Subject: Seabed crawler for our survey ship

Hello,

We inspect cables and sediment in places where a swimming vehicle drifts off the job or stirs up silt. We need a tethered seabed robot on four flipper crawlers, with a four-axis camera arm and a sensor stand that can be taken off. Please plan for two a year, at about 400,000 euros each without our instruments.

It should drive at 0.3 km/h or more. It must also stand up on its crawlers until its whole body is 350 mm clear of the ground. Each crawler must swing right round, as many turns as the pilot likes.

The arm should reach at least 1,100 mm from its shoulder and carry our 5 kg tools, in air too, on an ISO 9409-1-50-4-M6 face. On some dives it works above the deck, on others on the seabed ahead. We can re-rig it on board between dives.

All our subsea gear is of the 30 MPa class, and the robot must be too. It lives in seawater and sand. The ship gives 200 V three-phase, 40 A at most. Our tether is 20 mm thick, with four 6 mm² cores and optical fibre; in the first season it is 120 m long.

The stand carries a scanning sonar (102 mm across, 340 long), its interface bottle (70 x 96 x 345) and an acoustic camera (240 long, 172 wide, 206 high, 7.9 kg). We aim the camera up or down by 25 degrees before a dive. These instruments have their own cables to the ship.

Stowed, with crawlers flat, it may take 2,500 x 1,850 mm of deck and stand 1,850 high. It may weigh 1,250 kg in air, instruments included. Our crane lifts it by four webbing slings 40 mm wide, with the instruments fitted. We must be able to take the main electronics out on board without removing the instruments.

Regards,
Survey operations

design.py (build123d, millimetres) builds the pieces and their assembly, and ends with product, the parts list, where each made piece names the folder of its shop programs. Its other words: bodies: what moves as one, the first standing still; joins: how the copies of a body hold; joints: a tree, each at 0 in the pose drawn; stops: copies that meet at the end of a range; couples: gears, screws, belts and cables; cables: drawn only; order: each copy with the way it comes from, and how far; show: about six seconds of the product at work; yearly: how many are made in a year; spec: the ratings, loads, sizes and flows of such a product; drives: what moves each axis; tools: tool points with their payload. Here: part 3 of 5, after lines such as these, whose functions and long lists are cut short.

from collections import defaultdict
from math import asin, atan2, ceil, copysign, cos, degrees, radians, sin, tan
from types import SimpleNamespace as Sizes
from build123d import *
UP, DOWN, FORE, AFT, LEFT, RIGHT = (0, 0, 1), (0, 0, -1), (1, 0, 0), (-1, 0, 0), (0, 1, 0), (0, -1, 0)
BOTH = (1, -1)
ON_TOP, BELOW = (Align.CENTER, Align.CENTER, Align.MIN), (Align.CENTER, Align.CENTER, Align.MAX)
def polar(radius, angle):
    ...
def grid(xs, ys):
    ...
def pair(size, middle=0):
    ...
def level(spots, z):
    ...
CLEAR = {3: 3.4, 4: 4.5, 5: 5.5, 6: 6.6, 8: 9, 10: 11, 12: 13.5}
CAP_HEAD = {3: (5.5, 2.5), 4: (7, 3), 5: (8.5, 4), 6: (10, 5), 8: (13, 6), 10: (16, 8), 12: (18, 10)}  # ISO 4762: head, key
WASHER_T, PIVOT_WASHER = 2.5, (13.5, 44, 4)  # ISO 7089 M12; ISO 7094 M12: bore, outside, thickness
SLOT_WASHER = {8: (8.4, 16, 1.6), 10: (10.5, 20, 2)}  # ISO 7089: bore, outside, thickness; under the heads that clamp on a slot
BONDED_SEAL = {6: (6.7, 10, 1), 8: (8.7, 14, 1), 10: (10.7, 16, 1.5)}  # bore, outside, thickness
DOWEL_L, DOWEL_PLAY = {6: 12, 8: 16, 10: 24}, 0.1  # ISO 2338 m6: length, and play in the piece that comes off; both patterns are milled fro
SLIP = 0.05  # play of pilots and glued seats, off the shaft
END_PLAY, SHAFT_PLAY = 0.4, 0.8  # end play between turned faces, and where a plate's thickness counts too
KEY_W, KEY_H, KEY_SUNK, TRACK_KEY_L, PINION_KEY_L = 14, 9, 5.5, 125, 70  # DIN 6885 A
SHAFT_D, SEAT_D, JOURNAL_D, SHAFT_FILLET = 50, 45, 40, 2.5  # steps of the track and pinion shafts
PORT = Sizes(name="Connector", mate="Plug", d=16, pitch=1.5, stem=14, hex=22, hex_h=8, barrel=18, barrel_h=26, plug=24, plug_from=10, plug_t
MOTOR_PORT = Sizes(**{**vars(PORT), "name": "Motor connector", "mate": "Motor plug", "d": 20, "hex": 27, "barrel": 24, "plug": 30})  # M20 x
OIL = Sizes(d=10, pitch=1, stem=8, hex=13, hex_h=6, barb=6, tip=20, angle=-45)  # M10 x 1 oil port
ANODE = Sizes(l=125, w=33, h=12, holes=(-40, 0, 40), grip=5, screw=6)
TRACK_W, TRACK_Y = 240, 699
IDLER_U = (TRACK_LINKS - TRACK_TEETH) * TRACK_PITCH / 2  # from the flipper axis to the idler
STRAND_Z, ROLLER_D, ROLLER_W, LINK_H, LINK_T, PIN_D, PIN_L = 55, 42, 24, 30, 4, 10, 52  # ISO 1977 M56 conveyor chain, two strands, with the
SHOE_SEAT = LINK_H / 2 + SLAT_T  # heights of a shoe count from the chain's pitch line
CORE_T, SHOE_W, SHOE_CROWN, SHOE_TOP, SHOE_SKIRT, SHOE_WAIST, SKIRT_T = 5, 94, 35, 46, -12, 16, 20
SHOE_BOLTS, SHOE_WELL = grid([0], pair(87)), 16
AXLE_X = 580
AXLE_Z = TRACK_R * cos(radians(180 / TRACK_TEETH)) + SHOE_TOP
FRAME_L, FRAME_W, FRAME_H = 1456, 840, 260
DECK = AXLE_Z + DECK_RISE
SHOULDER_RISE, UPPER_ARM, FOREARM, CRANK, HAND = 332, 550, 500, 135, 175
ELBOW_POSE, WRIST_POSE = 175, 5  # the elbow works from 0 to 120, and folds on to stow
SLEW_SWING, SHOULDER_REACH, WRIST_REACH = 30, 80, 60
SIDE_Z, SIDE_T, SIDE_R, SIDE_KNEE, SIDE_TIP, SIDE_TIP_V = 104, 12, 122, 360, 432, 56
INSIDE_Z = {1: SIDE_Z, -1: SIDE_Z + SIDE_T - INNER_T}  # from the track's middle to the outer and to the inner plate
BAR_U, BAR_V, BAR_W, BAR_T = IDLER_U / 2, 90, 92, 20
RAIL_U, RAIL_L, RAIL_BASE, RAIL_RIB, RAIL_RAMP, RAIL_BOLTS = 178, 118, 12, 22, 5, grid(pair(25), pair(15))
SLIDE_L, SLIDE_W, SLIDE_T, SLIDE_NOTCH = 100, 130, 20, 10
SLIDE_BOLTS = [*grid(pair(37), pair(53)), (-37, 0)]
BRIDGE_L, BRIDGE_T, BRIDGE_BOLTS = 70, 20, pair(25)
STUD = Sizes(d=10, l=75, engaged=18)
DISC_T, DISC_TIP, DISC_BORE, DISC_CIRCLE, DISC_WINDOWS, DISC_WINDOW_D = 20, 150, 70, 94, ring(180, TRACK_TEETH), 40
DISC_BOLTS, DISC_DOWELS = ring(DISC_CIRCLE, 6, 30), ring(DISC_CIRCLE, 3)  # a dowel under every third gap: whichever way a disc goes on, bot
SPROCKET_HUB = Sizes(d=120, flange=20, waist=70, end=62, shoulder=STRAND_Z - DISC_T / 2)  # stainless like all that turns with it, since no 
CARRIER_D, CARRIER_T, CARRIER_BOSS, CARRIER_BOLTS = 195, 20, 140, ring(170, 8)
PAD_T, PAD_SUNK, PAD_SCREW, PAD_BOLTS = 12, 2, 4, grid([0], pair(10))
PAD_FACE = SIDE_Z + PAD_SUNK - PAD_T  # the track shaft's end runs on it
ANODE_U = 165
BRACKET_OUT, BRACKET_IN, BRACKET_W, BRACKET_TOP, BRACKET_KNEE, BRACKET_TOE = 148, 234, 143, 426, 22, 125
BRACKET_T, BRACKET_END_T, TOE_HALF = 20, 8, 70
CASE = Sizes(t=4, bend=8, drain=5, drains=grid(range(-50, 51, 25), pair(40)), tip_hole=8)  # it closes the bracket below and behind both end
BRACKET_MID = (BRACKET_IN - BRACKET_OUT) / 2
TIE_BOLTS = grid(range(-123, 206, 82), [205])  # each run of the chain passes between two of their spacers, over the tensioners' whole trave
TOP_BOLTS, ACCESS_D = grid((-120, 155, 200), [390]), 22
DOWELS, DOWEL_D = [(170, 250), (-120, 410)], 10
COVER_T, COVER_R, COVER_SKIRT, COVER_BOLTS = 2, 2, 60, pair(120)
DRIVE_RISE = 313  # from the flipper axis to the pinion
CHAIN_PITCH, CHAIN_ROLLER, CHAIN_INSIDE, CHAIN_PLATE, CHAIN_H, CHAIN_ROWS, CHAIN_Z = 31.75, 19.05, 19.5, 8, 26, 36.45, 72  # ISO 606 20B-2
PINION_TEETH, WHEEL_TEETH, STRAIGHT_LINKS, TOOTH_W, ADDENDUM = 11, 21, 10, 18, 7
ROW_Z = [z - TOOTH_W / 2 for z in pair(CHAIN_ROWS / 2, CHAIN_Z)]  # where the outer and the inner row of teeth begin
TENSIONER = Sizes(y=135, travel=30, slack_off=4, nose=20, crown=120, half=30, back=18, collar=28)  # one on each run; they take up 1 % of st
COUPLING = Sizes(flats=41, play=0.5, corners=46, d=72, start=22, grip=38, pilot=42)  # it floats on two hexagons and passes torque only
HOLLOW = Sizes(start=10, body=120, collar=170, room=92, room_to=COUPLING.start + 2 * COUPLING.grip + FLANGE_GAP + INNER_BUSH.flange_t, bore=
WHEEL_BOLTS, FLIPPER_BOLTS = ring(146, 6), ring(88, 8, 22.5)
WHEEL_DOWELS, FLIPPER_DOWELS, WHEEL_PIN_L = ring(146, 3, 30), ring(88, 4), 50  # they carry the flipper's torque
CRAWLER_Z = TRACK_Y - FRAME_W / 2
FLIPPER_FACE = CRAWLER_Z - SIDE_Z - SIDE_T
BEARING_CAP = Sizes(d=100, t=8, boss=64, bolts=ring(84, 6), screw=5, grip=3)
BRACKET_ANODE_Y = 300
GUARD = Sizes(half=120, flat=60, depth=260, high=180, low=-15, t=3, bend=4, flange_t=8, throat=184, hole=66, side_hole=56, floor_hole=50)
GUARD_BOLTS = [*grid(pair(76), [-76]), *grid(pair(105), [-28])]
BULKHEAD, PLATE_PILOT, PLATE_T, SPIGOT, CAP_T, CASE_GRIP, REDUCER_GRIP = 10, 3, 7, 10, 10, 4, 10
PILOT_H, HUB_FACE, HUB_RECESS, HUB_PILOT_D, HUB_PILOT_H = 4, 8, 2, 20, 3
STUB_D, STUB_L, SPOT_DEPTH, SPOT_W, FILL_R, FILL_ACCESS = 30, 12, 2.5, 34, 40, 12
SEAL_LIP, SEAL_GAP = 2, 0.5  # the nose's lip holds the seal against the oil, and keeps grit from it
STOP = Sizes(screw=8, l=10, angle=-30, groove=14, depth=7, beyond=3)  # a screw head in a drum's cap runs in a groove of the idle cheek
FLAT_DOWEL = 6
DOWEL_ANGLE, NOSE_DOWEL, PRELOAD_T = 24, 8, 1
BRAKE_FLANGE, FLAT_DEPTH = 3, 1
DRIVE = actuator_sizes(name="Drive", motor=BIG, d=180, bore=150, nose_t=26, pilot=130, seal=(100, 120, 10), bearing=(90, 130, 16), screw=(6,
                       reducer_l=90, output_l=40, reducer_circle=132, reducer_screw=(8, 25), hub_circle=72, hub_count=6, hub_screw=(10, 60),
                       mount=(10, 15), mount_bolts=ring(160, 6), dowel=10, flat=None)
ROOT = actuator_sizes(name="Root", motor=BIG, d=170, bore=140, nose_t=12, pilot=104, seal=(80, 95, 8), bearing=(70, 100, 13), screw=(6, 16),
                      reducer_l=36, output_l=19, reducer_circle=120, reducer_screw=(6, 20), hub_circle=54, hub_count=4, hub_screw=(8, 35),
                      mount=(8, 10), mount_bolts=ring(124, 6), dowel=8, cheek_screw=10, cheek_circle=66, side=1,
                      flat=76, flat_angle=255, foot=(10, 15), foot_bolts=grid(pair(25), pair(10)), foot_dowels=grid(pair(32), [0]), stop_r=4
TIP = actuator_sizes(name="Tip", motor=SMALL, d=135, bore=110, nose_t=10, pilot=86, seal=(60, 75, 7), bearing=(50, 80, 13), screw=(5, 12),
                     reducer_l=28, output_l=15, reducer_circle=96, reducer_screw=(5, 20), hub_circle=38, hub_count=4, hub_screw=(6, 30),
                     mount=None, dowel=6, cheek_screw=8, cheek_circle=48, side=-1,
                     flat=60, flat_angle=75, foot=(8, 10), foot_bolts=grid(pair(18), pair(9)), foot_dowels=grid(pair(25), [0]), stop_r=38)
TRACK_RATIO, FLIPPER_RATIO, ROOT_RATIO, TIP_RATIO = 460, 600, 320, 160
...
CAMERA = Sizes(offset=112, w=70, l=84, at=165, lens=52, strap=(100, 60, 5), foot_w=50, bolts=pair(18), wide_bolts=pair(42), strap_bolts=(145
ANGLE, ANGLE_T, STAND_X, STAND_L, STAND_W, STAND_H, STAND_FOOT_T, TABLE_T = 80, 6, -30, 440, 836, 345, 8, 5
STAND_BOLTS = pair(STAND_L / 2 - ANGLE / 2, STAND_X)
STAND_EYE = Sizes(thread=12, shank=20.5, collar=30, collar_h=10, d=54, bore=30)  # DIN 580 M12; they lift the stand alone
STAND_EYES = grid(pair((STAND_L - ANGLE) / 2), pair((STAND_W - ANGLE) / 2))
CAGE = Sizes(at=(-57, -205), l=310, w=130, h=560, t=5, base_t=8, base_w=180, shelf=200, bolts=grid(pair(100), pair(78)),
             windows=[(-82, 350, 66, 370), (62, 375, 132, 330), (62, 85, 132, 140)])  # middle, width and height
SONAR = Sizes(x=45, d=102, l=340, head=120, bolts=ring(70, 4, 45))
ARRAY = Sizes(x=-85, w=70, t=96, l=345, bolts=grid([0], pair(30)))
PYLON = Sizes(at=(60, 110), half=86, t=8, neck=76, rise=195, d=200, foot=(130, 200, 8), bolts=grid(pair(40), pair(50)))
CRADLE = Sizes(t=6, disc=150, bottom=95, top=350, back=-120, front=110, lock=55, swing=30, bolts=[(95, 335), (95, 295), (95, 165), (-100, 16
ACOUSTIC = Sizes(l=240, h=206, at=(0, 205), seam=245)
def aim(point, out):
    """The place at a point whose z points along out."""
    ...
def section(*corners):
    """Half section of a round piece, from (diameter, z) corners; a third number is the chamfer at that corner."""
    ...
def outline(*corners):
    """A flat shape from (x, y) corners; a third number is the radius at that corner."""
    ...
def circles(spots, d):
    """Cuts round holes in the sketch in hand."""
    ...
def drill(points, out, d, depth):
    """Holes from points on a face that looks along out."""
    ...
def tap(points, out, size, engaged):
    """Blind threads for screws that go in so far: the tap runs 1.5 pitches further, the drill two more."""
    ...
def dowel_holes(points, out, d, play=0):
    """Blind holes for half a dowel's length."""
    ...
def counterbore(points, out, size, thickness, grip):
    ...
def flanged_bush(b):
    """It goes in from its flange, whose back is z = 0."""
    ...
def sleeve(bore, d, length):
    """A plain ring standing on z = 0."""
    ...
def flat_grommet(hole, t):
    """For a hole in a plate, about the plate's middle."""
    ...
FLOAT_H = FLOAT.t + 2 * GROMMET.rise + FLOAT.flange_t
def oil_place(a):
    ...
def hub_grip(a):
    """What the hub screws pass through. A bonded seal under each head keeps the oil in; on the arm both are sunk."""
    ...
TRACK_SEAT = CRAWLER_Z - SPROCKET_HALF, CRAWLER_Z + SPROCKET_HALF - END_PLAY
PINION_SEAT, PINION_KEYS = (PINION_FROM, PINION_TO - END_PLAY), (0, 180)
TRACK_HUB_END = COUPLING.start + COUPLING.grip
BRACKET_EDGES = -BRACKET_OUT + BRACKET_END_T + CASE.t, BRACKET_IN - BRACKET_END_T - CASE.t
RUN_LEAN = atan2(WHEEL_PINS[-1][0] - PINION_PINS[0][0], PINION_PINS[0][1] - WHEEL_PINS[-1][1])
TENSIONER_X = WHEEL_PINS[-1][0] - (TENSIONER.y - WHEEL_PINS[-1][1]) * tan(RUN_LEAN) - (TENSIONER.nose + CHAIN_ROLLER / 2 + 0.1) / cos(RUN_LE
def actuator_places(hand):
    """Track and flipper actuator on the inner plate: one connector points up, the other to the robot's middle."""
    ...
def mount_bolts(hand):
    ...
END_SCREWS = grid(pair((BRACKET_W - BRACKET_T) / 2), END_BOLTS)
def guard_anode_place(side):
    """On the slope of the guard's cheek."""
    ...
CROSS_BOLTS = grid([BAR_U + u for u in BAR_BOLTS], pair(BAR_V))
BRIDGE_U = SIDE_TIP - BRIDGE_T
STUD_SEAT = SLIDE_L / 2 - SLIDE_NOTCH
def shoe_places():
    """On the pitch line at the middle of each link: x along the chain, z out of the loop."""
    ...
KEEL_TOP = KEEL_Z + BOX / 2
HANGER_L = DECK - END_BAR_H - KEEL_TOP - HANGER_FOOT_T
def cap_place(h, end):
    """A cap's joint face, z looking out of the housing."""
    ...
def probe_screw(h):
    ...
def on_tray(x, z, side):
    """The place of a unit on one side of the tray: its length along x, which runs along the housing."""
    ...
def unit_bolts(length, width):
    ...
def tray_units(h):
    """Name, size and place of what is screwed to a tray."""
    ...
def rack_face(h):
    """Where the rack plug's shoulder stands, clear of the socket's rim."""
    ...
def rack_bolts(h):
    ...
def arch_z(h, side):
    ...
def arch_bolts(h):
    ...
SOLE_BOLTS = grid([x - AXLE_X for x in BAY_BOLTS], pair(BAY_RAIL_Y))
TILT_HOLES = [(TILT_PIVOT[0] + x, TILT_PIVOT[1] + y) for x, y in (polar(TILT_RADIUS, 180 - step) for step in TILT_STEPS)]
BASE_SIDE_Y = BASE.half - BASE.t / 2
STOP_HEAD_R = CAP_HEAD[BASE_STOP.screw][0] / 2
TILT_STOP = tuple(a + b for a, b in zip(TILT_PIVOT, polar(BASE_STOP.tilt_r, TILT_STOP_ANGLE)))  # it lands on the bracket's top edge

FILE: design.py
SLEW_STOP = -(PEDESTAL.l / 2 + STOP_HEAD_R) / cos(radians(SLEW_SWING + STOP.beyond)), 0  # the turntable's back meets it, either way


def make_sole_plate():
    with BuildPart() as plate:
        with BuildSketch():
            add(outline(*[(x, y, 4) for x, y in ((SOLE.back, -SOLE.half), (SOLE.front, -SOLE.half), (SOLE.front, SOLE.half), (SOLE.back, SOLE.half))]))
            with Locations((SOLE.window[0], 0)):  # the slew actuator dips into it as the base tilts
                RectangleRounded(*SOLE.window[1:], 20, mode=Mode.SUBTRACT)
            circles(SOLE_BOLTS, CLEAR[12])
        extrude(amount=SOLE.t)
        for side in BOTH:
            tap([(x, side * SOLE.half, SOLE.t / 2) for x in SOLE.bolts], (0, side, 0), 8, 18)
    return plate.part


def make_tilt_bracket():
    """The arm base is bolted to one of five holes round the pivot."""
    tail = SOLE.bolts[0] - 15
    with BuildPart() as bracket:
        with BuildSketch():
            add(outline((tail, 0), (SOLE.front, 0), (SOLE.front, TILT_TOP[1], 12), (*TILT_TOP, 20), (*TILT_TAIL, 20), (tail, TILT_TAIL[1], 4)))
            circles([TILT_PIVOT], CLEAR[12])
            circles(TILT_HOLES, CLEAR[TILT_SCREW])
            circles(grid(SOLE.bolts, [SOLE.t / 2]), CLEAR[8])
        extrude(amount=TILT_T)
    return bracket.part


def make_base_side():
    """Its foot rests on the sole plate when the arm stands upright."""
    b, c = BASE, ARM_COMPENSATOR
    with BuildPart() as plate:
        with BuildSketch() as side:
            add(outline((b.front, b.bottom), (b.front, b.top), (b.step, b.top), (b.step, b.shelf), (b.back, b.shelf), (b.back, b.tail[1], 10),
                        (b.foot[0], b.tail[0], 10), (b.foot[0], SOLE.t), (b.foot[1], SOLE.t), (b.foot[1], b.bottom, 4)))
            with Locations(c.at):
                Circle(b.lug / 2)
            fillet(side.vertices().sort_by_distance((*c.at, 0))[:2], 8)
            circles(b.windows, b.window)
            for x, y, d in b.vents:
                circles([(x, y)], d)
            circles([TILT_PIVOT], CLEAR[12])
            circles(TILT_HOLES[:1], TILT_SCREW)
            circles([TILT_STOP], BASE_STOP.screw)
            circles([c.at], c.body + 1)
            circles([(c.at[0] + x, c.at[1] + y) for x, y in c.bolts], 6)
        extrude(amount=b.t)
        tap([(x, b.top, b.t / 2) for x in b.lid_bolts], LEFT, 6, 10)
        tap([(x, b.shelf, b.t / 2) for x in b.shelf_bolts], LEFT, 6, 8)
        tap([(b.front, y, b.t / 2) for y in b.front_bolts], FORE, 6, 8)
    return plate.part

def make_base_front():
    """Its lower edge swings over the sole plate's bolts."""
    b = BASE
    with BuildPart() as plate:
        with BuildSketch():
            with Locations((0, (b.top + b.front_bottom) / 2)):
                Rectangle(2 * b.half, b.top - b.front_bottom)
                for x, width in FRONT_WINDOWS:
                    with Locations((x, 0)):
                        RectangleRounded(width, FRONT_WINDOW_H, 12, mode=Mode.SUBTRACT)
            circles(grid(pair(BASE_SIDE_Y), b.front_bolts), CLEAR[6])
        extrude(amount=b.t)
    return plate.part


def make_base_lid():
    """The slew actuator hangs under it."""
    b = BASE
    with BuildPart() as lid:
        with BuildSketch():
            with Locations(((b.front + b.t + b.step) / 2, 0)):
                RectangleRounded(b.front + b.t - b.step, 2 * b.half, 3)
            circles([(0, 0)], ROOT.pilot)
            circles([SLEW_STOP], BASE_STOP.screw)
            circles(grid(b.lid_bolts, pair(BASE_SIDE_Y)), CLEAR[6])
        extrude(amount=b.lid_t)
        counterbore(level(ROOT.mount_bolts, b.lid_t), UP, ROOT.mount[0], b.lid_t, 6)
    return lid.part


SHELF_BOLTS = grid(pair(POD.foot_bolt, POD_X), pair(POD.saddle_z))


def make_pod_shelf():
    b = BASE
    with BuildPart() as shelf:
        with BuildSketch():
            with Locations(((b.step + b.back) / 2, 0)):
                RectangleRounded(b.step - b.back, 2 * b.half, 3)
                RectangleRounded(110, 130, 20, mode=Mode.SUBTRACT)
            circles(grid(b.shelf_bolts, pair(BASE_SIDE_Y)), CLEAR[6])
            circles(SHELF_BOLTS, CLEAR[POD.saddle_screw])
        extrude(amount=b.t)
    return shelf.part


def make_arm_compensator():
    c = ARM_COMPENSATOR
    with BuildPart() as unit:
        with BuildSketch():
            RectangleRounded(c.flange, c.flange, 10)
            circles(c.bolts, CLEAR[6])
        extrude(amount=c.flange_t)
        Cylinder(c.body / 2, c.l, align=BELOW)
        with Locations(*level(c.barbs, -c.l)):
            Cylinder(OIL.barb / 2, OIL.tip, align=BELOW)
        drill([(0, 0, c.flange_t)], UP, 24, 40)  # the sea reaches the diaphragm here
    return unit.part


def pedestal_block():
    p = PEDESTAL
    with BuildPart() as block:
        Box(p.l, 2 * p.half, p.plate, align=ON_TOP)
        for side in BOTH:
            tap([(x, side * p.half, p.plate / 2) for x in p.bolts], (0, side, 0), 10, 13)
    return block.part


TURNTABLE_DROP = PEDESTAL.bottom - BASE.top - HUB_FACE  # from its underside to the slew hub


def make_turntable():
    p = PEDESTAL
    with BuildPart() as table:
        add(pedestal_block())
        Cylinder(p.boss / 2, TURNTABLE_DROP + HUB_RECESS, align=BELOW)
        drill([(0, 0, -TURNTABLE_DROP - HUB_RECESS)], DOWN, ROOT.seal[0] + SLIP, HUB_RECESS)
        drill(level(ROOT.cheek_bolts, p.plate), UP, CLEAR[ROOT.cheek_screw], p.plate + TURNTABLE_DROP)
        dowel_holes(level(ROOT.cheek_dowels, -TURNTABLE_DROP), DOWN, ROOT.dowel, DOWEL_PLAY)
    return table.part


def make_shoulder_saddle():
    with BuildPart() as block:
        add(pedestal_block())
        drill(level(ROOT.foot_bolts, PEDESTAL.plate), UP, CLEAR[ROOT.foot[0]], PEDESTAL.plate)
        dowel_holes(level(ROOT.foot_dowels, PEDESTAL.plate), UP, FLAT_DOWEL, DOWEL_PLAY)
    return block.part


PEDESTAL_BOLTS = grid(PEDESTAL.bolts, (PEDESTAL.bottom + PEDESTAL.plate / 2, PEDESTAL_TOP - PEDESTAL.plate / 2))


def make_pedestal_plate():
    p = PEDESTAL
    with BuildPart() as plate:
        with BuildSketch():
            with Locations((0, (p.bottom + PEDESTAL_TOP) / 2)):
                RectangleRounded(p.l, PEDESTAL_TOP - p.bottom, 3)
                Circle(p.hole / 2, mode=Mode.SUBTRACT)
            circles(PEDESTAL_BOLTS, CLEAR[10])
        extrude(amount=p.t)
    return plate.part


# ================================================================ Arm links
def foot_spots(link, xs):
    return [(link.crank + x, link.foot - FOOT_T / 2) for x in xs]


def link_cheek(link):
    """From the joint's axis to the foot of the link's tube."""
    half, r = link.foot_w / 2, link.cheek_r
    if link.crank:
        lean = degrees(atan2(link.foot - FOOT_T, link.crank))
        corners = [polar(r, lean - 90), (link.crank + half, link.foot), (link.crank - half, link.foot), (link.crank - half, link.foot - 2.5 * FOOT_T, 20), polar(r, lean + 90)]
    else:
        corners = [(r, 0), (half, link.foot - 2 * FOOT_T), (half, link.foot), (-half, link.foot), (-half, link.foot - 2 * FOOT_T), (-r, 0)]
    with BuildPart() as cheek:
        with BuildSketch():
            Circle(r)
            add(outline(*corners))
            for x, y, d in link.cheek_holes:
                circles([(x, y)], d)
            circles(foot_spots(link, link.bolts), CLEAR[link.screw])
            circles(foot_spots(link, link.dowels), link.dowel + DOWEL_PLAY)
        extrude(amount=link.cheek_t)
    return cheek.part


def hand_cheek():
    with BuildPart() as cheek:
        with BuildSketch():
            Circle(HAND_W / 2)
            Rectangle(HAND_W, HAND - TOOL_T, align=(Align.CENTER, Align.MIN))
            circles([HAND_HOLE[:2]], HAND_HOLE[2])
        extrude(amount=LOWER.cheek_t)
        tap([(x, HAND - TOOL_T, LOWER.cheek_t / 2) for x in HAND_BOLTS], LEFT, 6, 13)
    return cheek.part


def drive_cheek(blank, a, t):
    """Centred on the output hub by a recess in its inner face, z = 0, and turned by four dowels."""
    with BuildPart() as cheek:
        add(blank)
        drill([(0, 0, 0)], DOWN, a.seal[0] + SLIP, HUB_RECESS)
        drill(level(a.cheek_bolts, t), UP, CLEAR[a.cheek_screw], t)
        drill(level(a.cheek_dowels, t), UP, a.dowel + DOWEL_PLAY, t)
    return cheek.part


def on_cheek(a, angle):
    """Where an angle of a drum's cap lies on the idle cheek, with the joint straight."""
    return a.side * (a.flat_angle - angle) - 90


def stop_groove(a, reach):
    """The stop screw's head meets its ends just beyond the joint's range."""
    start, more = on_cheek(a, STOP.angle), STOP.beyond - degrees((STOP.groove - CAP_HEAD[STOP.screw][0]) / 2 / a.stop_r)
    with BuildSketch() as groove:
        SlotArc(Edge.make_circle(a.stop_r, start_angle=start - more, end_angle=start + reach + more), STOP.groove)
    return groove.sketch


def idle_cheek(blank, a, t, reach):
    """With the joint straight, a key reaches the drum's fill plug through the small hole."""
    with BuildPart() as cheek:
        add(blank)
        drill([(0, 0, t)], UP, CHEEK_BUSH.d, t)
        drill([(*polar(FILL_R, on_cheek(a, 180)), t)], UP, FILL_ACCESS, t)
        with BuildSketch(Plane.XY.offset(0 if a.side > 0 else t - STOP.depth)):
            add(stop_groove(a, reach))
        extrude(amount=STOP.depth, mode=Mode.SUBTRACT)
    return cheek.part


def make_shoulder_drive_cheek():
    return drive_cheek(link_cheek(UPPER), ROOT, UPPER.cheek_t)


def make_shoulder_idle_cheek():
    return idle_cheek(link_cheek(UPPER), ROOT, UPPER.cheek_t, SHOULDER_REACH)


def make_elbow_drive_cheek():
    return drive_cheek(link_cheek(LOWER), TIP, LOWER.cheek_t)


def make_elbow_idle_cheek():
    return idle_cheek(link_cheek(LOWER), TIP, LOWER.cheek_t, ELBOW_POSE)


def make_wrist_drive_cheek():
    return drive_cheek(hand_cheek(), TIP, LOWER.cheek_t)


def make_wrist_idle_cheek():
    return idle_cheek(hand_cheek(), TIP, LOWER.cheek_t, WRIST_REACH)


def make_cheek_bush():
    return flanged_bush(CHEEK_BUSH)


def foot_bore(link):
    return link.tube - 2 * link.wall - 6


def link_foot(link):
    """The driver reaches the next drum's screws through its bore. The two edges that carry the cheeks are milled after welding."""
    with BuildPart() as foot:
        with BuildSketch():
            Rectangle(link.foot_w, 2 * link.drum.half_gap)
            circles([(0, 0)], foot_bore(link))
        extrude(amount=FOOT_T)
        for side in BOTH:
            tap([(x, side * link.drum.half_gap, FOOT_T / 2) for x in link.bolts], (0, side, 0), link.screw, 15)
            dowel_holes([(x, side * link.drum.half_gap, FOOT_T / 2) for x in link.dowels], (0, side, 0), link.dowel)
    return foot.part


def tube_length(link):
    return link.length - TIP.flat - PLUG_BOSS_H - PLUG_T - link.foot


def tube_holes(link):
    return [tube_length(link) / 2 + (k - (link.holes - 1) / 2) * link.hole_pitch for k in range(link.holes)]


def link_tube(link):
    """It floods through the holes in its front and back."""
    with BuildPart() as tube:
        add(sleeve(link.tube - 2 * link.wall, link.tube, tube_length(link)))
        drill([(link.tube / 2, 0, z) for z in tube_holes(link)], FORE, link.hole, link.tube)
    return tube.part


def tube_grommet(link):
    """Lines a hole in the back of a tube, whose axis is z."""
    g, inside = GROMMET, link.tube - 2 * link.wall
    with BuildPart() as grommet:
        add(sleeve(inside - 2 * g.liner, link.tube + 2 * g.liner, 2 * link.hole).moved(Pos(0, 0, -link.hole)))
        with Locations(aim((0, 0, 0), AFT)):
            Cylinder(link.hole / 2 + g.lip, link.tube, align=ON_TOP, mode=Mode.INTERSECT)
        with BuildPart(mode=Mode.SUBTRACT):
            add(sleeve(inside, link.tube, 2 * link.hole).moved(Pos(0, 0, -link.hole)))
            drill([(-link.tube, 0, 0)], AFT, link.hole, link.tube)
        drill([(-link.tube, 0, 0)], AFT, link.hole - 2 * g.liner, link.tube)
    return grommet.part


def make_upper_arm_grommet():
    return tube_grommet(UPPER)


def make_forearm_grommet():
    return tube_grommet(LOWER)


def make_foot_grommet():
    return flat_grommet(foot_bore(LOWER), FOOT_T)


def link_plug(link):
    """Closes the tube; the next drum is dowelled and screwed to its boss."""
    spigot, top = link.tube - 2 * link.wall - 0.5, PLUG_T + PLUG_BOSS_H
    with BuildPart() as plug:
        revolve(section((0, top), (PLUG_BOSS, top, 0.5), (PLUG_BOSS, PLUG_T), (link.tube, PLUG_T, 1), (link.tube, 0), (spigot, 0), (spigot, -PLUG_SPIGOT, 1),
                        (spigot - 10, -PLUG_SPIGOT), (spigot - 10, 0), (0, 0)), Axis.Z)
        drill(level(TIP.foot_bolts, top), UP, CLEAR[TIP.foot[0]], top)
        dowel_holes(level(TIP.foot_dowels, top), UP, FLAT_DOWEL, DOWEL_PLAY)
    return plug.part


def make_upper_arm_foot():
    return link_foot(UPPER)


def make_forearm_foot():
    return link_foot(LOWER)


def make_upper_arm_tube():
    return link_tube(UPPER)


def make_forearm_tube():
    return link_tube(LOWER)


def make_upper_arm_plug():
    return link_plug(UPPER)


def make_forearm_plug():
    return link_plug(LOWER)


TOOL_PLATE_BOLTS = grid(HAND_BOLTS, pair(TIP.half_gap + LOWER.cheek_t / 2))


def make_tool_plate():
    """Takes a gripper or a corer on its ISO 9409-1-50-4-M6 face."""
    with BuildPart() as plate:
        with BuildSketch():
            RectangleRounded(HAND_W, 2 * (TIP.half_gap + LOWER.cheek_t + 2), 3)
            circles([(0, 0)], TOOL_PILOT)
            circles(TOOL_BOLTS, 6)
            circles([TOOL_DOWEL], TOOL_DOWEL_D)
            circles(TOOL_PLATE_BOLTS, CLEAR[6])
        extrude(amount=TOOL_T)
        tap([(-HAND_W / 2, y, TOOL_T / 2) for y in CAMERA.wide_bolts], AFT, 5, 11)
    return plate.part


def make_camera_strap():
    """y counts from the wrist's axis."""
    w, l, t = CAMERA.strap
    with BuildPart() as strap:
        with BuildSketch():
            with Locations((0, HAND - l / 2)):
                RectangleRounded(w, l, 3)
            circles(grid(CAMERA.bolts, CAMERA.strap_bolts[:1]) + grid(CAMERA.wide_bolts, CAMERA.strap_bolts[1:]), CLEAR[5])
        extrude(amount=t)
    return strap.part


CAMERA_FOOT = CAMERA.offset - HAND_W / 2 - CAMERA.strap[2]


def make_camera():
    """It looks along +z; its foot points to +x."""
    c = CAMERA
    with BuildPart() as camera:
        Box(c.w, c.w, c.l)
        fillet(camera.edges().filter_by(Axis.Z), 10)
        with Locations((CAMERA_FOOT / 2, 0, c.strap_bolts[0] - c.at)):
            Box(CAMERA_FOOT, c.foot_w, 20)
        drill([(0, 0, c.l / 2)], UP, c.lens, 3)
        drill([(CAMERA_FOOT, y, c.strap_bolts[0] - c.at) for y in c.bolts], FORE, 5, 14)
        drill([(0, 0, -c.l / 2)], DOWN, PORT.d, PORT.stem + 2)
    return camera.part


# ================================================================ Sensor stand
def angle_bar(length):
    """Angle section along z, its heel on the axis."""
    with BuildPart() as bar:
        extrude(outline((0, 0), (ANGLE, 0), (ANGLE, ANGLE_T), (ANGLE_T, ANGLE_T), (ANGLE_T, ANGLE), (0, ANGLE)), amount=length)
    return bar.part


def make_stand_leg():
    return angle_bar(STAND_H - STAND_FOOT_T - TABLE_T)


def make_stand_side_rail():
    return angle_bar(STAND_L - 2 * ANGLE)


def make_stand_cross_rail():
    return angle_bar(STAND_W - 2 * ANGLE)


STAND_FOOT_HOLE = STAND_W / 2 - ANGLE / 2 - TOP_RAIL_Y


def make_stand_foot():
    with BuildPart() as foot:
        with BuildSketch():
            Rectangle(ANGLE, ANGLE)
            circles([(0, STAND_FOOT_HOLE)], CLEAR[10])
        extrude(amount=STAND_FOOT_T)
    return foot.part


def make_stand_table():
    with BuildPart() as table:
        with BuildSketch():
            RectangleRounded(STAND_L, STAND_W, 3)
            for unit in (CAGE, PYLON):
                circles([(unit.at[0] - STAND_X + x, unit.at[1] + y) for x, y in unit.bolts], CLEAR[8])
            circles(STAND_EYES, CLEAR[STAND_EYE.thread])
        extrude(amount=TABLE_T)
    return table.part


def make_cage_base():
    with BuildPart() as base:
        with BuildSketch():
            RectangleRounded(CAGE.l + 10, CAGE.base_w, 6)
            circles(CAGE.bolts, CLEAR[8])
            circles([(SONAR.x, 0), (ARRAY.x, 0)], 90)
        extrude(amount=CAGE.base_t)
    return base.part


def make_cage_side():
    with BuildPart() as side:
        with BuildSketch():
            Rectangle(CAGE.l, CAGE.h - CAGE.base_t, align=(Align.CENTER, Align.MIN))
            for x, y, w, h in CAGE.windows:
                with Locations((x, y)):
                    RectangleRounded(w, h, 4, mode=Mode.SUBTRACT)
        extrude(amount=CAGE.t)
    return side.part


def make_cage_shelf():
    with BuildPart() as shelf:
        with BuildSketch():
            Rectangle(CAGE.l, CAGE.w - 2 * CAGE.t)
            for unit in (SONAR, ARRAY):
                circles([(unit.x + x, y) for x, y in unit.bolts], CLEAR[6])
            circles([(ARRAY.x, 0)], 36)
        extrude(amount=CAGE.t)
    return shelf.part


def make_cage_top():
    with BuildPart() as top:
        with BuildSketch():
            Rectangle(CAGE.l, CAGE.w - 2 * CAGE.t)
            circles([(SONAR.x, 0), (ARRAY.x, 0)], 40)
        extrude(amount=CAGE.t)
    return top.part


def make_sonar():
    s = SONAR
    with BuildPart() as body:
        revolve(section((0, 0), (s.d, 0, 2), (s.d, s.l - s.head, 2), (0, s.l - s.head)), Axis.Z)
        drill(level(s.bolts, 0), DOWN, 6, 16)
    return body.part


def make_sonar_head():
    s = SONAR
    with BuildPart() as head:
        Cylinder(s.d / 2 - 8, s.head, align=ON_TOP)
        fillet(head.edges().sort_by(Axis.Z)[-1], 18)
        drill([(0, 0, s.head)], UP, PORT.d, PORT.stem + 2)
    return head.part


def make_sonar_processor():
    a = ARRAY
    with BuildPart() as body:
        Box(a.w, a.t, a.l, align=ON_TOP)
        fillet(body.edges().filter_by(Axis.Z), 20)
        drill(level(a.bolts, 0), DOWN, 6, 16)
        for z, out in (a.l, UP), (0, DOWN):
            drill([(0, 0, z)], out, PORT.d, PORT.stem + 2)
    return body.part


def make_pylon_foot():
    with BuildPart() as foot:
        with BuildSketch():
            RectangleRounded(*PYLON.foot[:2], 6)
            circles(PYLON.bolts, CLEAR[8])
        extrude(amount=PYLON.foot[2])
    return foot.part


def make_pylon_plate():
    """The origin is the acoustic camera's tilt axis."""
    with BuildPart() as plate:
        with BuildSketch():
            Circle(PYLON.d / 2 - 8)
            Rectangle(PYLON.neck, PYLON.rise - PYLON.foot[2], align=(Align.CENTER, Align.MAX))
            circles([(0, 0)], CLEAR[12])
            circles([(0, -CRADLE.lock)], CLEAR[8])
        extrude(amount=PYLON.t)
    return plate.part


def make_cradle_cheek():
    """A bolt in the curved slot locks the tilt."""
    c = CRADLE
    with BuildPart() as cheek:
        with BuildSketch():
            Circle(c.disc / 2)
            add(outline((-c.disc / 2, 0), (c.disc / 2, 0), (c.front, c.bottom, 20), (c.front, c.top, 6), (c.back, c.top, 6), (c.back, c.bottom, 20)))
            SlotArc(Edge.make_circle(c.lock, start_angle=270 - c.swing, end_angle=270 + c.swing), CLEAR[8], mode=Mode.SUBTRACT)
            circles([(0, 0)], CLEAR[12])
            circles(c.bolts, CLEAR[8])
        extrude(amount=c.t)
    return cheek.part


def make_cradle_bar():
    with BuildPart() as bar:
        Box(20, 2 * PYLON.half, 20)
        for side in BOTH:
            tap([(0, side * PYLON.half, 0)], (0, side, 0), 8, 14)
    return bar.part


def make_acoustic_camera():
    """Its lens looks forward; the origin is the tilt axis."""
    a = ACOUSTIC
    with BuildPart() as camera:
        with Locations((a.at[0], 0, a.at[1])):
            Box(a.l, 2 * PYLON.half, a.h)
        fillet(camera.edges().filter_by(Axis.X), 8)
        with BuildSketch(Plane.YZ.offset(a.at[0] + a.l / 2)):
            with Locations((0, a.at[1] - 25)):
                RectangleRounded(2 * PYLON.half - 40, a.h - 90, 10)
        extrude(amount=-4, mode=Mode.SUBTRACT)
        with BuildSketch(Plane.XY.offset(a.seam)):  # between the lens housing and the electronics
            with Locations((a.at[0], 0)):
                Rectangle(a.l, 2 * PYLON.half)
                Rectangle(a.l - 3, 2 * PYLON.half - 3, mode=Mode.SUBTRACT)
        extrude(amount=2, mode=Mode.SUBTRACT)
        for side in BOTH:
            drill([(x, side * PYLON.half, z) for x, z in CRADLE.bolts[1:]], (0, side, 0), 8, 18)
        drill([(a.at[0] - a.l / 2, 0, a.at[1] - 50)], AFT, PORT.d, PORT.stem + 2)
    return camera.part


# ================================================================ Assembly
places, bodies, fasteners = defaultdict(list), defaultdict(list, frame=[]), {}
joins, joints, stops, couples, drives, cables, order = [], [], [], [], [], [], []
HERE = Location()
SCREWS = {"Cap screw": "ISO4762", "Button screw": "ISO7380", "Hex bolt": "ISO4017"}


def point(place):
    return [round(v, 3) for v in place.position]


def heading(place, way=UP):
    return [round(v, 6) for v in (place * Pos(way)).position - place.position]


def across(y, x=0, z=0):
    """The place of a plate that stands along the robot: its y is up, and its thickness runs to the right from y."""
    return Location(Plane((x, y, z), x_dir=FORE, z_dir=RIGHT))


def along(x, y, z):
    """The place of a member whose z runs forward and whose y is up."""
    return Location(Plane((x, y, z), x_dir=LEFT, z_dir=FORE))


class Bench:
    """Where a group is built: it notes each copy's place, its body and the step that fits it. Places and ways count in its own frame."""

    def __init__(self, name, frame, body, steps=None):
        self.name, self.frame, self.body, self.steps = name, frame, body, [] if steps is None else steps

    def copy(self, piece, at=HERE, body=None):
        places[piece].append(self.frame * at)
        name = f"{piece}-{len(places[piece])}"
        bodies[body or self.body].append(name)
        return name

    def step(self, names, way=None, travel=0, **how):
        self.steps.append({"put": names, **({"from": heading(self.frame, way), "travel": travel} if way else {}), **how})
        return names

    def put(self, piece, at=HERE, way=None, travel=0, body=None, **held):
        """One copy; held names its joins, as weld=[copies]."""
        name = self.copy(piece, at, body)
        self.step([name], way, travel)
        joins.extend([name, other, kind] for kind, others in held.items() for other in others)
        return name

    def screws(self, kind, d, length, points, out, travel=0, then=None):
        """A set of screws whose heads bear on a face that looks along out; then is a move aside before they go in."""
        piece = f"{kind} M{d}x{length}"
        fasteners[piece] = f"{SCREWS[kind]} M{d}x{length}"
        names, travel = [self.copy(piece, aim(spot, out)) for spot in points], travel or length + 5
        if then:
            return self.step(names, path=[heading(self.frame, Vector(out) * (travel + 30)), heading(self.frame, then)])
        return self.step(names, out, travel)

    def slot_bolts(self, d, length, points, out):
        """Hex bolts on washers, which bridge the slots in a face that looks along out."""
        fasteners[f"Washer M{d}"] = f"ISO7089 M{d}"
        self.step([self.copy(f"Washer M{d}", aim(spot, out)) for spot in points], out, 20)
        return self.screws("Hex bolt", d, length, [Vector(spot) + Vector(out) * SLOT_WASHER[d][2] for spot in points], out)

    def nuts(self, d, points, out, travel=30):
        fasteners[f"Lock nut M{d}"] = f"ISO7040 M{d}"
        return self.step([self.copy(f"Lock nut M{d}", aim(spot, out)) for spot in points], out, travel)

    def dowels(self, d, points, seat, out=UP):
        """Pressed halfway into a face of the copy seat."""
        names = self.step([self.copy(f"Dowel {d}", aim(spot, out) * Pos(0, 0, -DOWEL_L[d] / 2)) for spot in points], out, DOWEL_L[d])
        joins.extend([name, seat, "press"] for name in names)

    def group(self, name, at=HERE, body=None):
        return Bench(f"{self.name} {name}".strip(), self.frame * at, body or self.body)

    def within(self, at, body=None):
        """The same sequence of steps, seen from another frame."""
        return Bench(self.name, self.frame * at, body or self.body, self.steps)

    def fit(self, group, way, travel):
        self.steps.append({"group": group.name, "steps": group.steps})
        self.step([f"@{group.name}"], way, travel)


robot = Bench("", HERE, "frame", order)
sockets, nipples, mates = {}, {}, {}  # the body and the place of each connector and oil nipple, and each connector's plug


def hinge(name, on, place, **more):
    joints.append({"name": name, "type": "hinge", "on": on, "moves": name, "at": point(place), "axis": heading(place), **more})


def end_stops(joint, low, high, *between):
    """They lie a little beyond the controller's range."""
    stops.extend({"joint": joint, "at": at, "between": list(between)} for at in (low - STOP.beyond, high + STOP.beyond))


def connector(bench, name, at, port=PORT):
    bench.within(at).put(port.name, HERE, UP, 25)
    sockets[name], mates[name] = (bench.body, bench.frame * at), port.mate


def anode(bench, at, length):
    mount = bench.within(at)
    mount.put("Anode", HERE, UP, 30)
    mount.screws("Cap screw", ANODE.screw, length, level(grid(ANODE.holes, [0]), ANODE.grip), UP, travel=length + 12)
    return mount


def build_actuator(unit, name, a, kind, ratio, output, turn=0):
    """Fills the case from the back, then from the front. name is the body that it turns; gives its stator and rotor, and its case."""
    m, spinning, turned = a.motor, f"{name} rotor", Rot(0, 0, turn)
    case = unit.put(f"{a.name} case")
    back = unit.within(Pos(0, 0, a.motor_z))
    stator = back.put(f"{m.name} stator", Pos(0, 0, -BULKHEAD - m.l), DOWN, 90, glue=[case])
    spindle = back.group("rotor", body=spinning)
    shaft = spindle.put(f"{m.name} rotor shaft")
    rotor = spindle.put(f"{m.name} rotor", Pos(0, 0, m.rotor_face - m.l + 6), DOWN, 85, glue=[shaft])
    outer_rings = []
    for z, way in ((-BULKHEAD, UP), (m.plate_face - m.ball[2], DOWN)):
        inner, outer = spindle.step([spindle.copy(f"{m.name} bearing inner ring", Pos(0, 0, z)), spindle.copy(f"{m.name} bearing outer ring", Pos(0, 0, z), unit.body)], way, 50)
        joins.append([inner, shaft, "press"])
        outer_rings.append(outer)
    back.fit(spindle, DOWN, 120)
    joins.append([outer_rings[0], case, "press"])
    shield = back.group("motor plate")
    joins.append([outer_rings[1], shield.put(f"{m.name} motor plate"), "glue"])
    shield.put(f"{m.name} preload spring", Pos(0, 0, m.plate_face - m.ball[2] - PRELOAD_T), UP, 15)
    back.fit(shield, DOWN, 60)
    brake, disc = back.step([back.copy(f"{m.name} brake"), back.copy(f"{m.name} brake disc", body=spinning)], DOWN, 50)
    joins.append([disc, shaft, "glue"])
    back.screws("Cap screw", *m.screw, level(m.plate_bolts, m.plate_back - BRAKE_FLANGE), DOWN, travel=60)
    back.put("Resolver rotor", Pos(0, 0, m.resolver_back), DOWN, 25, spinning, glue=[shaft])
    connector(unit, name, aim((a.d / 2 - SPOT_DEPTH, 0, a.port_z), FORE), MOTOR_PORT)  # its leads are joined while the back is open
    lid = unit.group("cap")
    cap = lid.put(f"{a.name} cap")
    lid.put(f"{a.name} O-ring", Pos(0, 0, a.case_back + SPIGOT / 2), UP, 15)
    lid.put("Resolver stator", Pos(0, 0, a.motor_z + m.resolver_back), UP, 20, glue=[cap])
    lid.put("Fill plug", aim((-FILL_R, 0, a.back), DOWN), DOWN, 25)
    unit.fit(lid, DOWN, 30)
    unit.screws("Cap screw", *a.screw, level(a.case_bolts, a.case_back - CASE_GRIP), DOWN, travel=40)
    unit.dowels(a.dowel, level(a.reducer_dowels, a.motor_z), case)
    gearing = unit.group("reducer")  # a component set: its output takes the dowels alone, flat on the anvil, and is meshed afterwards
    flange = gearing.put(f"{kind} reducer output", turned, body=name)
    gearing.within(turned, name).dowels(a.dowel, level(a.hub_dowels, a.nose_back), flange)
    _, generator = gearing.step([gearing.copy(f"{kind} reducer ring"), gearing.copy(f"{kind} reducer input", body=spinning)], DOWN, a.reducer_l + 20)
    unit.fit(gearing, UP, a.reducer_l + 20)
    joins.append([generator, shaft, "glue"])
    unit.screws("Cap screw", *a.reducer_screw, level(a.reducer_bolts, a.motor_z + REDUCER_GRIP), UP, travel=a.reducer_l + 30)
    seat, journal = Pos(0, 0, a.nose_back), unit.group("hub", body=name)  # pressed together aside too, so that no press bears on the reducer
    hub = journal.put(output, turned)
    inner, outer = journal.step([journal.copy(f"{a.name} roller bearing inner ring", seat), journal.copy(f"{a.name} roller bearing outer ring", seat, unit.body)], DOWN, 30)
    joins.append([hub, inner, "press"])
    if a.flat:
        journal.within(turned).dowels(a.dowel, level(a.cheek_dowels, HUB_FACE), hub)
    unit.fit(journal, UP, 40)
    shaft_end, size = unit.within(turned, name), a.hub_screw[0]
    length = {"Track hub": TRACK_HUB_END, "Pinion shaft": BRACKET_W}.get(output, 0)
    shaft_end.step([shaft_end.copy(f"Bonded seal M{size}", Pos(spot)) for spot in level(a.hub_bolts, a.nose_back + hub_grip(a))], UP, length + 20)
    shaft_end.screws("Cap screw", *a.hub_screw, level(a.hub_bolts, a.nose_back + hub_grip(a) + BONDED_SEAL[size][2]), UP, travel=length + 70)
    if not a.flat:
        unit.dowels(NOSE_DOWEL, level(a.nose_dowels, -a.nose_t), case)
    front = unit.group("nose")
    nose = front.put(f"{a.name} nose")
    front.put(f"{a.name} O-ring", Pos(0, 0, -a.nose_t - SPIGOT / 2), DOWN, 15)
    front.put(f"{a.name} seal", Pos(0, 0, PILOT_H - SEAL_LIP - a.seal[2]), DOWN, a.nose_t + 20, press=[nose])
    unit.fit(front, UP, length + 60)
    joins.append([outer, nose, "press"])
    unit.screws("Cap screw", *a.screw, level(a.case_bolts, CASE_GRIP - a.nose_t), UP, travel=length + 55)
    unit.within(oil_place(a)).put("Oil nipple", HERE, UP, 20)
    nipples[name] = unit.body, unit.frame * oil_place(a)
    hinge(spinning, unit.body, back.frame)
    couples.append({"follows": spinning, "drive": name, "ratio": -ratio if a.flat else ratio, "between": [generator, flange], "unit": True})
    actuator_leads(unit, a)
    return [stator, rotor], case


def sleeves(bench, piece, rail, xs, y, top=DECK):
    """Plug welded, and ground flush."""
    for x in xs:
        bench.put(piece, Pos(x, y, top), UP, 50, weld=[rail])


def build_frame():
    """One weldment, built up from its right side beam."""
    frame = robot.group("weldment")
    flush, low = DECK - BOX / 2, DECK - FRAME_H
    beams = {-1: frame.put("Side beam", across(-INSIDE_Y, z=AXLE_Z))}
    bars = {(end, z): frame.put("End bar", across(0, end * (INSIDE_X + BOX / 2), z), LEFT, 50, weld=[beams[-1]])
            for end in BOTH for z in (DECK - END_BAR_H / 2, low + END_BAR_H / 2)}
    beams[1] = frame.put("Side beam", across(FRAME_W / 2, z=AXLE_Z), LEFT, 50, weld=bars.values())
    tops = {end: bars[end, DECK - END_BAR_H / 2] for end in BOTH}
    for end, side in grid(BOTH, BOTH):
        frame.put("End post", Pos(end * (INSIDE_X + BOX / 2), side * POST_Y, DECK - FRAME_H / 2), (end, 0, 0), 60, weld=[bar for (at, _), bar in bars.items() if at == end])
        frame.put("Sling saddle", across(side * SLING_Y, end * (INSIDE_X + BOX / 2), DECK - END_BAR_H), (end, 0, 0), 60, weld=[tops[end]])
    rails = {side: frame.put("Top rail", along(0, side * TOP_RAIL_Y, flush), UP, 60, weld=[beams[side], *tops.values()]) for side in BOTH}
    cross = {end: frame.put("Cross beam", across(0, end * CROSS_X, DECK - END_BAR_H / 2), UP, 90, weld=rails.values()) for end in BOTH}
    for side in BOTH:
        sides = [rails[side], frame.put("Deck rail", along(0, side * DECK_RAIL_Y, flush), UP, 60, weld=cross.values())]
        sleeves(frame, "Small sleeve", rails[side], STAND_BOLTS, side * TOP_RAIL_Y)
        sleeves(frame, "Deck boss", sides[1], DECK_BOLTS, side * DECK_RAIL_Y)
        for end in BOTH:
            frame.put("Rib", across(side * SIDE_BAY_Y, end * RIB_X, flush), UP, 60, weld=sides)
            frame.put("Lifting bar", Pos(end * LIFT_X, side * SIDE_BAY_Y, flush) * Rot(0, 0, 90 + 90 * side) * across(0), UP, 60, weld=sides)
            frame.put("Compensator pad", Pos(end * COMPENSATOR.x, side * SIDE_BAY_Y, DECK - COMPENSATOR.pad_t), UP, 30, weld=sides)
            bay = frame.put("Bay rail", Rot(0, 0, 90 - 90 * end) * along(INSIDE_X - BAY_L / 2, side * BAY_RAIL_Y, flush), UP, 60, weld=[cross[end], tops[end]])
            sleeves(frame, "Large sleeve", bay, [end * x for x in BAY_BOLTS], end * side * BAY_RAIL_Y)
            hanger = frame.put("Hanger", Pos(end * CROSS_X, side * KEEL_Y, KEEL_TOP + HANGER_FOOT_T + HANGER_L / 2), DOWN, 300, weld=[cross[end]])
            frame.put("Hanger foot", Pos(end * CROSS_X, side * KEEL_Y, KEEL_TOP), DOWN, 30, weld=[hanger])
    order.extend(frame.steps)
    return beams


def build_keel():
    """A weldment of its own, loaded on the bench and raised to the hangers."""
    keel, rails = robot.group("keel"), []
    tie = keel.put("Keel tie", across(0, 0, KEEL_Z))
    for side in BOTH:
        rails.append(keel.put("Keel rail", along(0, side * KEEL_Y, KEEL_Z), (0, side, 0), 50, weld=[tie]))
        sleeves(keel, "Small sleeve", rails[-1], pair(MAIN.saddle_z), side * KEEL_Y, KEEL_TOP)
        sleeves(keel, "Large sleeve", rails[-1], pair(CROSS_X), side * KEEL_Y, KEEL_TOP)
        keel.put("Keel plate", across(side * KEEL_Y + KEEL_PLATE.t / 2, z=KEEL_TOP), UP, 30, weld=rails[-1:])
    for x in pair(CROSS_X):
        keel.put("Keel tie", across(0, x, KEEL_Z), DOWN, 50, weld=rails)
    for side in BOTH:
        anode(keel, Location(Plane((0, side * (KEEL_Y + KEEL_PLATE.t / 2), KEEL_TOP + KEEL_PLATE.anode), x_dir=FORE, z_dir=(0, side, 0))), 14)
    hold = keel.within(along(0, 0, KEEL_TOP + MAIN.seat_h))
    mount_saddles(hold, MAIN, BOX)
    mount_housing(hold, MAIN)
    robot.fit(keel, DOWN, 600)
    robot.screws("Hex bolt", 12, 55, level(grid(pair(CROSS_X), pair(KEEL_Y)), KEEL_TOP - BOX), DOWN)


def corner_name(end, side):
    return f"{'front' if end > 0 else 'rear'} {'left' if side > 0 else 'right'}"


def clamp_tensioners(unit, z, out):
    """Their bolts through the slots of one bracket plate, whose outer face is at z."""
    spots = grid(pair(TENSIONER_X), [TENSIONER.y])
    unit.step([unit.copy("Washer", aim(spot, out)) for spot in level(spots, z)], out, 20)
    unit.screws("Hex bolt", 12, 40, level(spots, z + out[2] * WASHER_T), out)

def build_corner(end, side, beam):
    """A bracket with its two actuators goes on the frame as one; the crawler is built on its hollow shaft."""
    name, hand = corner_name(end, side), end * side
    flipper, track, pinion_body = f"{name} flipper", f"{name} track", f"{name} pinion"
    place = Location(Plane((end * AXLE_X, side * FRAME_W / 2, AXLE_Z), x_dir=(-side, 0, 0), z_dir=(0, side, 0)))
    unit, outside, upper = robot.group(f"{name} corner", place), BRACKET_W - BRACKET_T, Pos(0, DRIVE_RISE)

    def plate_at(z):
        return Pos(0, 0, z) if hand > 0 else Pos(0, 0, z + BRACKET_T) * Rot(0, 180, 0)

    def handed(spots, z):
        return [(hand * x, y, z) for x, y in spots]

    inner = unit.put("Bracket inner plate", plate_at(0))
    unit.put("Pivot bush", Pos(0, 0, BRACKET_T), UP, 30, glue=[inner])
    low, high = (unit.group(f"{kind} actuator", at) for kind, at in zip(("track", "flipper"), actuator_places(hand)))
    track_motor, _ = build_actuator(low, track, DRIVE, "Track", TRACK_RATIO, "Track hub")
    flipper_motor, _ = build_actuator(high, pinion_body, DRIVE, "Flipper", FLIPPER_RATIO, "Pinion shaft", 90 - 90 * hand)
    unit.fit(low, DOWN, 100)
    unit.fit(high, DOWN, 390)
    unit.screws("Cap screw", 10, 35, level(mount_bolts(hand), BRACKET_T), UP)
    guard = unit.group("guard")
    trough = guard.put("Guard trough")
    guard.put("Guard flange", Pos(0, 0, -GUARD.flange_t), UP, 30, weld=[trough])
    guard.put("Guard end", Pos(0, 0, -GUARD.depth), DOWN, 30, weld=[trough])
    anode(guard, guard_anode_place(-hand), 16).nuts(ANODE.screw, level(grid(ANODE.holes, [0]), -GUARD.t), DOWN)
    unit.fit(guard, DOWN, 260)
    unit.screws("Cap screw", 8, 30, level(GUARD_BOLTS, BRACKET_T), UP)
    unit.put("Coupling", Pos(0, 0, COUPLING.start + END_PLAY), UP, 130, track)
    pivot = unit.group("pivot", body=flipper)
    hollow = pivot.put("Hollow shaft")
    pivot.put("Inner bush", aim((0, 0, HOLLOW.room_to), DOWN), DOWN, 160, press=[hollow])
    for spot in level(WHEEL_DOWELS, CHAIN_Z - WHEEL_PIN_L / 2):
        pivot.put("Wheel pin", Pos(spot), UP, 130, press=[hollow])
    pivot.dowels(DOWEL_D, level(FLIPPER_DOWELS, FLIPPER_FACE), hollow)
    wheels = [pivot.put("Chain wheel", Pos(0, 0, z), way, 110) for z, way in zip(ROW_Z, (UP, DOWN))]
    pivot.screws("Cap screw", 12, 70, level(WHEEL_BOLTS, ROW_Z[1]), DOWN, travel=110)
    pivot.nuts(12, level(WHEEL_BOLTS, ROW_Z[0] + TOOTH_W), UP, 80)
    unit.fit(pivot, UP, 150)
    for k, run in enumerate(BOTH, 1):
        tensioner = unit.group(f"tensioner {k}", Pos(run * TENSIONER_X, TENSIONER.y) * Rot(0, 0, 90 - run * (90 - degrees(RUN_LEAN))))
        bar = tensioner.put("Tension sleeve")
        for z, way in zip(ROW_Z, (UP, DOWN)):
            tensioner.put("Tension shoe", Pos(0, 0, z), way, 60, weld=[bar])
        unit.fit(tensioner, UP, 160)
    clamp_tensioners(unit, 0, DOWN)
    for angle in PINION_KEYS:
        unit.within(upper * Rot(0, 0, angle)).put("Pinion key", Pos(SEAT_D / 2 - KEY_SUNK, 0, sum(PINION_SEAT) / 2), FORE, 20, pinion_body)
    pinion = unit.put("Pinion", upper, UP, 110, pinion_body)
    chain, = unit.step([unit.copy("Flipper chain", Pos(0, 0, CHAIN_Z))], in_place="threaded")  # closed by its connecting link
    unit.step([unit.copy("Spacer", Pos(spot)) for spot in handed(TIE_BOLTS, BRACKET_T)], UP, 30)
    wall = unit.group("outer wall")
    outer = wall.put("Bracket outer plate", plate_at(outside))
    wall.put("Pivot bush", aim((0, 0, outside), DOWN), DOWN, 30, glue=[outer])
    unit.fit(wall, UP, 80)
    clamp_tensioners(unit, BRACKET_W, UP)
    lid = unit.group("bearing cap", upper * Pos(0, 0, BRACKET_W))
    cap = lid.put("Bearing cap")
    lid.put("Shaft bush", aim((0, 0, -BRACKET_T), DOWN), DOWN, 30, press=[cap])
    unit.fit(lid, UP, 40)
    unit.within(upper).screws("Cap screw", BEARING_CAP.screw, 16, level(BEARING_CAP.bolts, BRACKET_W + BEARING_CAP.grip), UP, travel=30)
    unit.put("Chain case", Pos(0, 0, BRACKET_W / 2) * Rot(0, 90 - 90 * hand, 0), UP, 180)
    for edge, out in zip(BRACKET_EDGES, (-hand, hand)):
        face = unit.within(Location(Plane((hand * edge + out * CASE.t, 0, BRACKET_W / 2), x_dir=(0, 0, -out), z_dir=(out, 0, 0))))
        face.put("Bracket end", HERE, UP, 30)
        face.screws("Button screw", 8, 25, level(END_SCREWS, BRACKET_END_T), UP)
        if out == hand:
            anode(face, Pos(0, BRACKET_ANODE_Y, BRACKET_END_T) * Rot(0, 0, 90), 14)

    bay = robot.within(place)
    bay.dowels(DOWEL_D, handed(DOWELS, 0), beam)
    bay.fit(unit, UP, 280)
    bay.step([bay.copy("Washer", Pos(spot)) for spot in handed(TIE_BOLTS, BRACKET_W)], UP, 20)
    bay.screws("Hex bolt", 12, 160, handed(TIE_BOLTS, BRACKET_W + WASHER_T), UP)
    bay.screws("Cap screw", 12, 35, handed(TOP_BOLTS, BRACKET_T), UP, travel=160)
    bay.put("Bracket cover", Location(Plane((hand * BRACKET_MID, BRACKET_TOP, 0), x_dir=UP, z_dir=AFT)), LEFT, 80)
    bay.screws("Button screw", 5, 12, [(hand * BRACKET_MID + x, BRACKET_TOP + COVER_T, z) for x in COVER_BOLTS for z in (BRACKET_T / 2, BRACKET_W - BRACKET_T / 2)], LEFT)
    bay.put("Track shaft", actuator_places(hand)[0], UP, 130, track)

    axis = aim((end * AXLE_X, side * TRACK_Y, AXLE_Z), LEFT)
    hinge(flipper, "frame", aim((end * AXLE_X, side * (FRAME_W + BRACKET_W) / 2, AXLE_Z), LEFT))
    hinge(pinion_body, "frame", aim(point(place * upper), LEFT))
    hinge(track, flipper, axis)
    hinge(f"{name} idler", flipper, Pos(0, 0, IDLER_U) * axis)
    couples.extend({"follows": pinion_body, "drive": flipper, "between": [pinion, wheel], "belt": chain} for wheel in wheels)
    drives.append({"joint": flipper, "by": flipper_motor, "rated": 1400, "peak": 2400, "speed": 15, "brake": True})
    # The track's motor stays on the body, so its rotor turns with the flipper too; its couple follows the track alone
    drives.append({"joint": track, "by": track_motor, "rated": 750, "peak": 1500, "speed": 39, "brake": True, "with": flipper})
    build_crawler(Bench(name, Location(Plane(point(axis), x_dir=UP, z_dir=(0, side, 0))), flipper, order))


def idler_slide(bench, side):
    """The slide block of one side plate; the nut on its stud draws it out."""
    out, face, middle = (0, 0, side), side * (INSIDE_Z[side] + SIDE_T), side * (INSIDE_Z[side] - SLIDE_T / 2)
    bench.put("Slide block", Pos(IDLER_U, 0, middle - SLIDE_T / 2), (0, 0, -side), 30)
    bench.slot_bolts(10, 30, [(IDLER_U + u, v, face) for u, v in SLIDE_BOLTS], out)
    bench.put("Tension stud", aim((IDLER_U + STUD_SEAT - STUD.engaged + STUD.l, 0, middle), FORE), FORE, STUD.l)
    bench.put("Tension bridge", Location(Plane((BRIDGE_U, 0, face - side * (SLIDE_T + SIDE_T) / 2), x_dir=out, z_dir=FORE)), FORE, 45)
    bench.screws("Cap screw", 6, 35, [(SIDE_TIP, v, face - side * SIDE_T / 2) for v in BRIDGE_BOLTS], FORE)
    bench.nuts(STUD.d, [(SIDE_TIP, 0, middle)], FORE)


def close_side(bench, side):
    """The bolts that hold a side plate to the cross bars and the idler axle."""
    out, face = (0, 0, side), side * (INSIDE_Z[side] + SIDE_T)
    bench.screws("Hex bolt" if side > 0 else "Cap screw", 10, 30, level(CROSS_BOLTS, face), out, travel=50)
    bench.put("Washer", aim((IDLER_U, 0, face), out), out, 20)
    bench.screws("Hex bolt", 12, 30, [(IDLER_U, 0, face + WASHER_T * side)], out)


def build_crawler(crawler):
    track, idler_body, face = f"{crawler.name} track", f"{crawler.name} idler", SIDE_Z + SIDE_T
    inner = crawler.group("inner side")
    inner.put("Crawler inner plate", Pos(0, 0, -face))
    idler_slide(inner, -1)
    inner.put("Idler axle", Pos(IDLER_U, 0), UP, 40)
    for side in BOTH:
        inner.put("Cross bar", Pos(BAR_U, side * BAR_V), UP, 40)
        rail = inner.within(Location(Plane((RAIL_U, side * (BAR_V + BAR_T / 2), 0), x_dir=FORE, z_dir=(0, side, 0))))
        rail.put("Slide rail", HERE, UP, 40)
        rail.screws("Cap screw", 8, 25, level(RAIL_BOLTS, RAIL_BASE), UP, travel=70)
    close_side(inner, -1)
    crawler.fit(inner, UP, 240)
    crawler.screws("Cap screw", 12, 40, level(FLIPPER_BOLTS, -INSIDE_Z[-1]), UP)
    crawler.put("Track key", Pos(SEAT_D / 2 - KEY_SUNK, 0, sum(TRACK_SEAT) / 2 - CRAWLER_Z), FORE, 20, track)
    sprocket = crawler.group("sprocket", body=track)
    hub = sprocket.put("Sprocket hub")
    for side in BOTH:
        sprocket.dowels(DOWEL_D, level(DISC_DOWELS, side * SPROCKET_HUB.shoulder), hub, (0, 0, side))
        disc = sprocket.put("Sprocket disc", Pos(0, 0, side * STRAND_Z - DISC_T / 2), (0, 0, side), 50)
        sprocket.screws("Hex bolt", 12, 40, level(DISC_BOLTS, side * (STRAND_Z + DISC_T / 2)), (0, 0, side))
    crawler.fit(sprocket, UP, 200)
    idler = crawler.put("Idler", Pos(IDLER_U, 0), UP, 200, idler_body)
    chain, = crawler.step([crawler.copy("Track chain")], in_place="threaded")
    couples.append({"follows": idler_body, "drive": track, "between": [idler, disc], "belt": chain})
    outer = crawler.group("outer side")
    outer.put("Crawler outer plate", Pos(0, 0, SIDE_Z))
    carrier = outer.put("Bush carrier", Pos(0, 0, SIDE_Z - CARRIER_T), DOWN, 30)
    outer.screws("Hex bolt", 10, 30, level(CARRIER_BOLTS, face), UP)
    outer.put("Shaft bush", aim((0, 0, SIDE_Z - CARRIER_T), DOWN), DOWN, 30, press=[carrier])
    outer.put("Thrust pad", Pos(0, 0, PAD_FACE), DOWN, 40)
    outer.screws("Button screw", PAD_SCREW, 20, level(PAD_BOLTS, face), UP)
    idler_slide(outer, 1)
    anode(outer, Pos(ANODE_U, 0, face), 16)
    crawler.fit(outer, UP, 60)
    close_side(crawler, 1)
    for k, place in enumerate(shoe_places(), 1):
        link = crawler.within(place)
        shoe = link.group(f"shoe {k}")
        shoe.put("Shoe", HERE, UP, 50, overmould=[shoe.put("Shoe core", Pos(0, 0, SHOE_SEAT))])
        link.fit(shoe, UP, 70)
        link.screws("Button screw", 8, 16, level(SHOE_BOLTS, SHOE_SEAT + CORE_T), UP, travel=40)


def build_housing(unit, h):
    """Each cap is wired on the bench. The loaded tray slides in on its arches with the front cap, and the pins of its rack plug draw the socket on the back cap into line."""
    tube = unit.put(f"{h.name} tube")
    for end in (-1, 1):
        turn = cap_place(h, end)
        unit.within(turn).dowels(CAP_DOWEL, level([h.dowel], 0), tube)
        lid = unit.group("front cap" if end > 0 else "back cap")
        cap = lid.within(turn)
        cap.put(f"{h.name} cap")
        cap.put(f"{h.name} O-ring", Pos(0, 0, -h.spigot / 2), DOWN, 25)
        for k, spot in enumerate(level(h.ports, h.cap_t)):
            if (end, k) == h.vent:
                cap.put("Vent valve", Pos(spot), UP, 25)
            else:
                connector(cap, (h.name, end, k), Pos(spot), h.kinds[k])
        cap.put("Leak probe", Pos(*probe_screw(h), -h.spigot - PROBE.t), DOWN, 20)
        cap.screws("Cap screw", 5, 12, [(*probe_screw(h), -h.spigot - PROBE.t)], DOWN)
        if end == h.fed:
            cap.screws("Cap screw", 5, 8, [(*h.earth, -h.spigot)], DOWN)  # earth stud
        if end < 0:
            rack = lid.group("rack socket", Pos(0, 0, h.spigot - h.l / 2))
            rack.put(f"{h.name} rack socket")
            for z, out in (GROMMET.rise, DOWN), (GROMMET.rise + FLOAT.t, UP):
                rack.step([rack.copy("Float bush", aim(spot, out)) for spot in level(h.floats, z)], out, 20)
            rack.step([rack.copy("Float sleeve", Pos(spot)) for spot in level(h.floats, 0)], UP, 20)
            lid.fit(rack, UP, 30)
            cap.screws("Cap screw", 5, 20, level(h.floats, -h.spigot - FLOAT_H), DOWN, travel=35)
        else:
            tray = lid.put(f"{h.name} tray", HERE, DOWN, 30)
            cap.screws("Cap screw", 5, 12, level(TONGUE_BOLTS, -h.spigot - TRAY_T), DOWN)
            lid.put(f"{h.name} rack plug", Pos(0, 0, rack_face(h)), LEFT, 40)
            lid.screws("Cap screw", 4, 10, [(x, TRAY_T / 2 + UNIT_FOOT, z) for x, z in rack_bolts(h)], LEFT, travel=25)
            lid.step([lid.copy("Tray grommet", aim((x, 0, z), LEFT)) for x, z in h.grommets], LEFT, 15)
            for side in BOTH:
                half = lid.within(Rot(0, 0, 90 - 90 * side))
                half.put(f"{h.name} heat strip", Pos(0, 0, STRIP.shift), FORE, 15, glue=[tray])
                half.put(f"{h.name} arch", Pos(0, 0, arch_z(h, side) - ARCH.t / 2), LEFT, 30)
                half.screws("Cap screw", 4, 16, [(x, -TRAY_T / 2, arch_z(h, side)) for x in arch_bolts(h)], RIGHT)
            board = lid.within(on_tray(*h.board, 1) * Pos(0, 0, -TRAY_T))
            for spot in BOARD.bolts:
                board.put("Standoff", Pos(spot), DOWN, 20, press=[tray])  # self-clinching; its knurl is left off
            board.put("Control board", Pos(0, 0, BOARD.standoff), UP, 30)
            board.screws("Cap screw", 3, 6, level(BOARD.bolts, BOARD.standoff + BOARD.t), UP)
            for name, size, place in tray_units(h):
                lid.within(place).put(name, HERE, UP, 30)
                lid.within(place).screws("Cap screw", 4, 10, level(unit_bolts(*size[:2]), UNIT_FOOT), UP, travel=size[2] + 10)
        unit.fit(lid, (0, 0, end), h.l if end > 0 else 60)
        unit.within(turn).screws("Cap screw", *h.screw, level(h.bolts, h.cap_t), UP)
    (main_leads if h is MAIN else pod_leads)(unit)
    leak_leads(unit, h)


def mount_saddles(bench, h, bed):
    """They are bolted from under a bed of that thickness."""
    size = h.saddle_screw
    for z in pair(h.saddle_z):
        bench.put(f"{h.name} saddle", Pos(0, 0, z - SADDLE_T / 2), LEFT, 360 if h is MAIN else 30)
        bench.screws("Hex bolt", size, 5 * round((bed + 3 * size - 5) / 5), [(x, -h.seat_h - bed, z) for x in pair(h.foot_bolt)], RIGHT)


def mount_housing(bench, h):
    """Two straps clamp it in its saddles."""
    size, housing = h.saddle_screw, bench.group(f"{h.name.lower()} housing")
    build_housing(housing, h)
    bench.fit(housing, LEFT, 360)
    for z in pair(h.saddle_z):
        bench.put(f"{h.name} strap", Pos(0, 0, z - SADDLE_T / 2), LEFT, 220, clamp=[f"{h.name} tube-1"])
        bench.screws("Cap screw", size, 5 * round((h.ear + 3 * size) / 5), [(x, h.ear, z) for x in pair(h.ear_bolt)], LEFT)
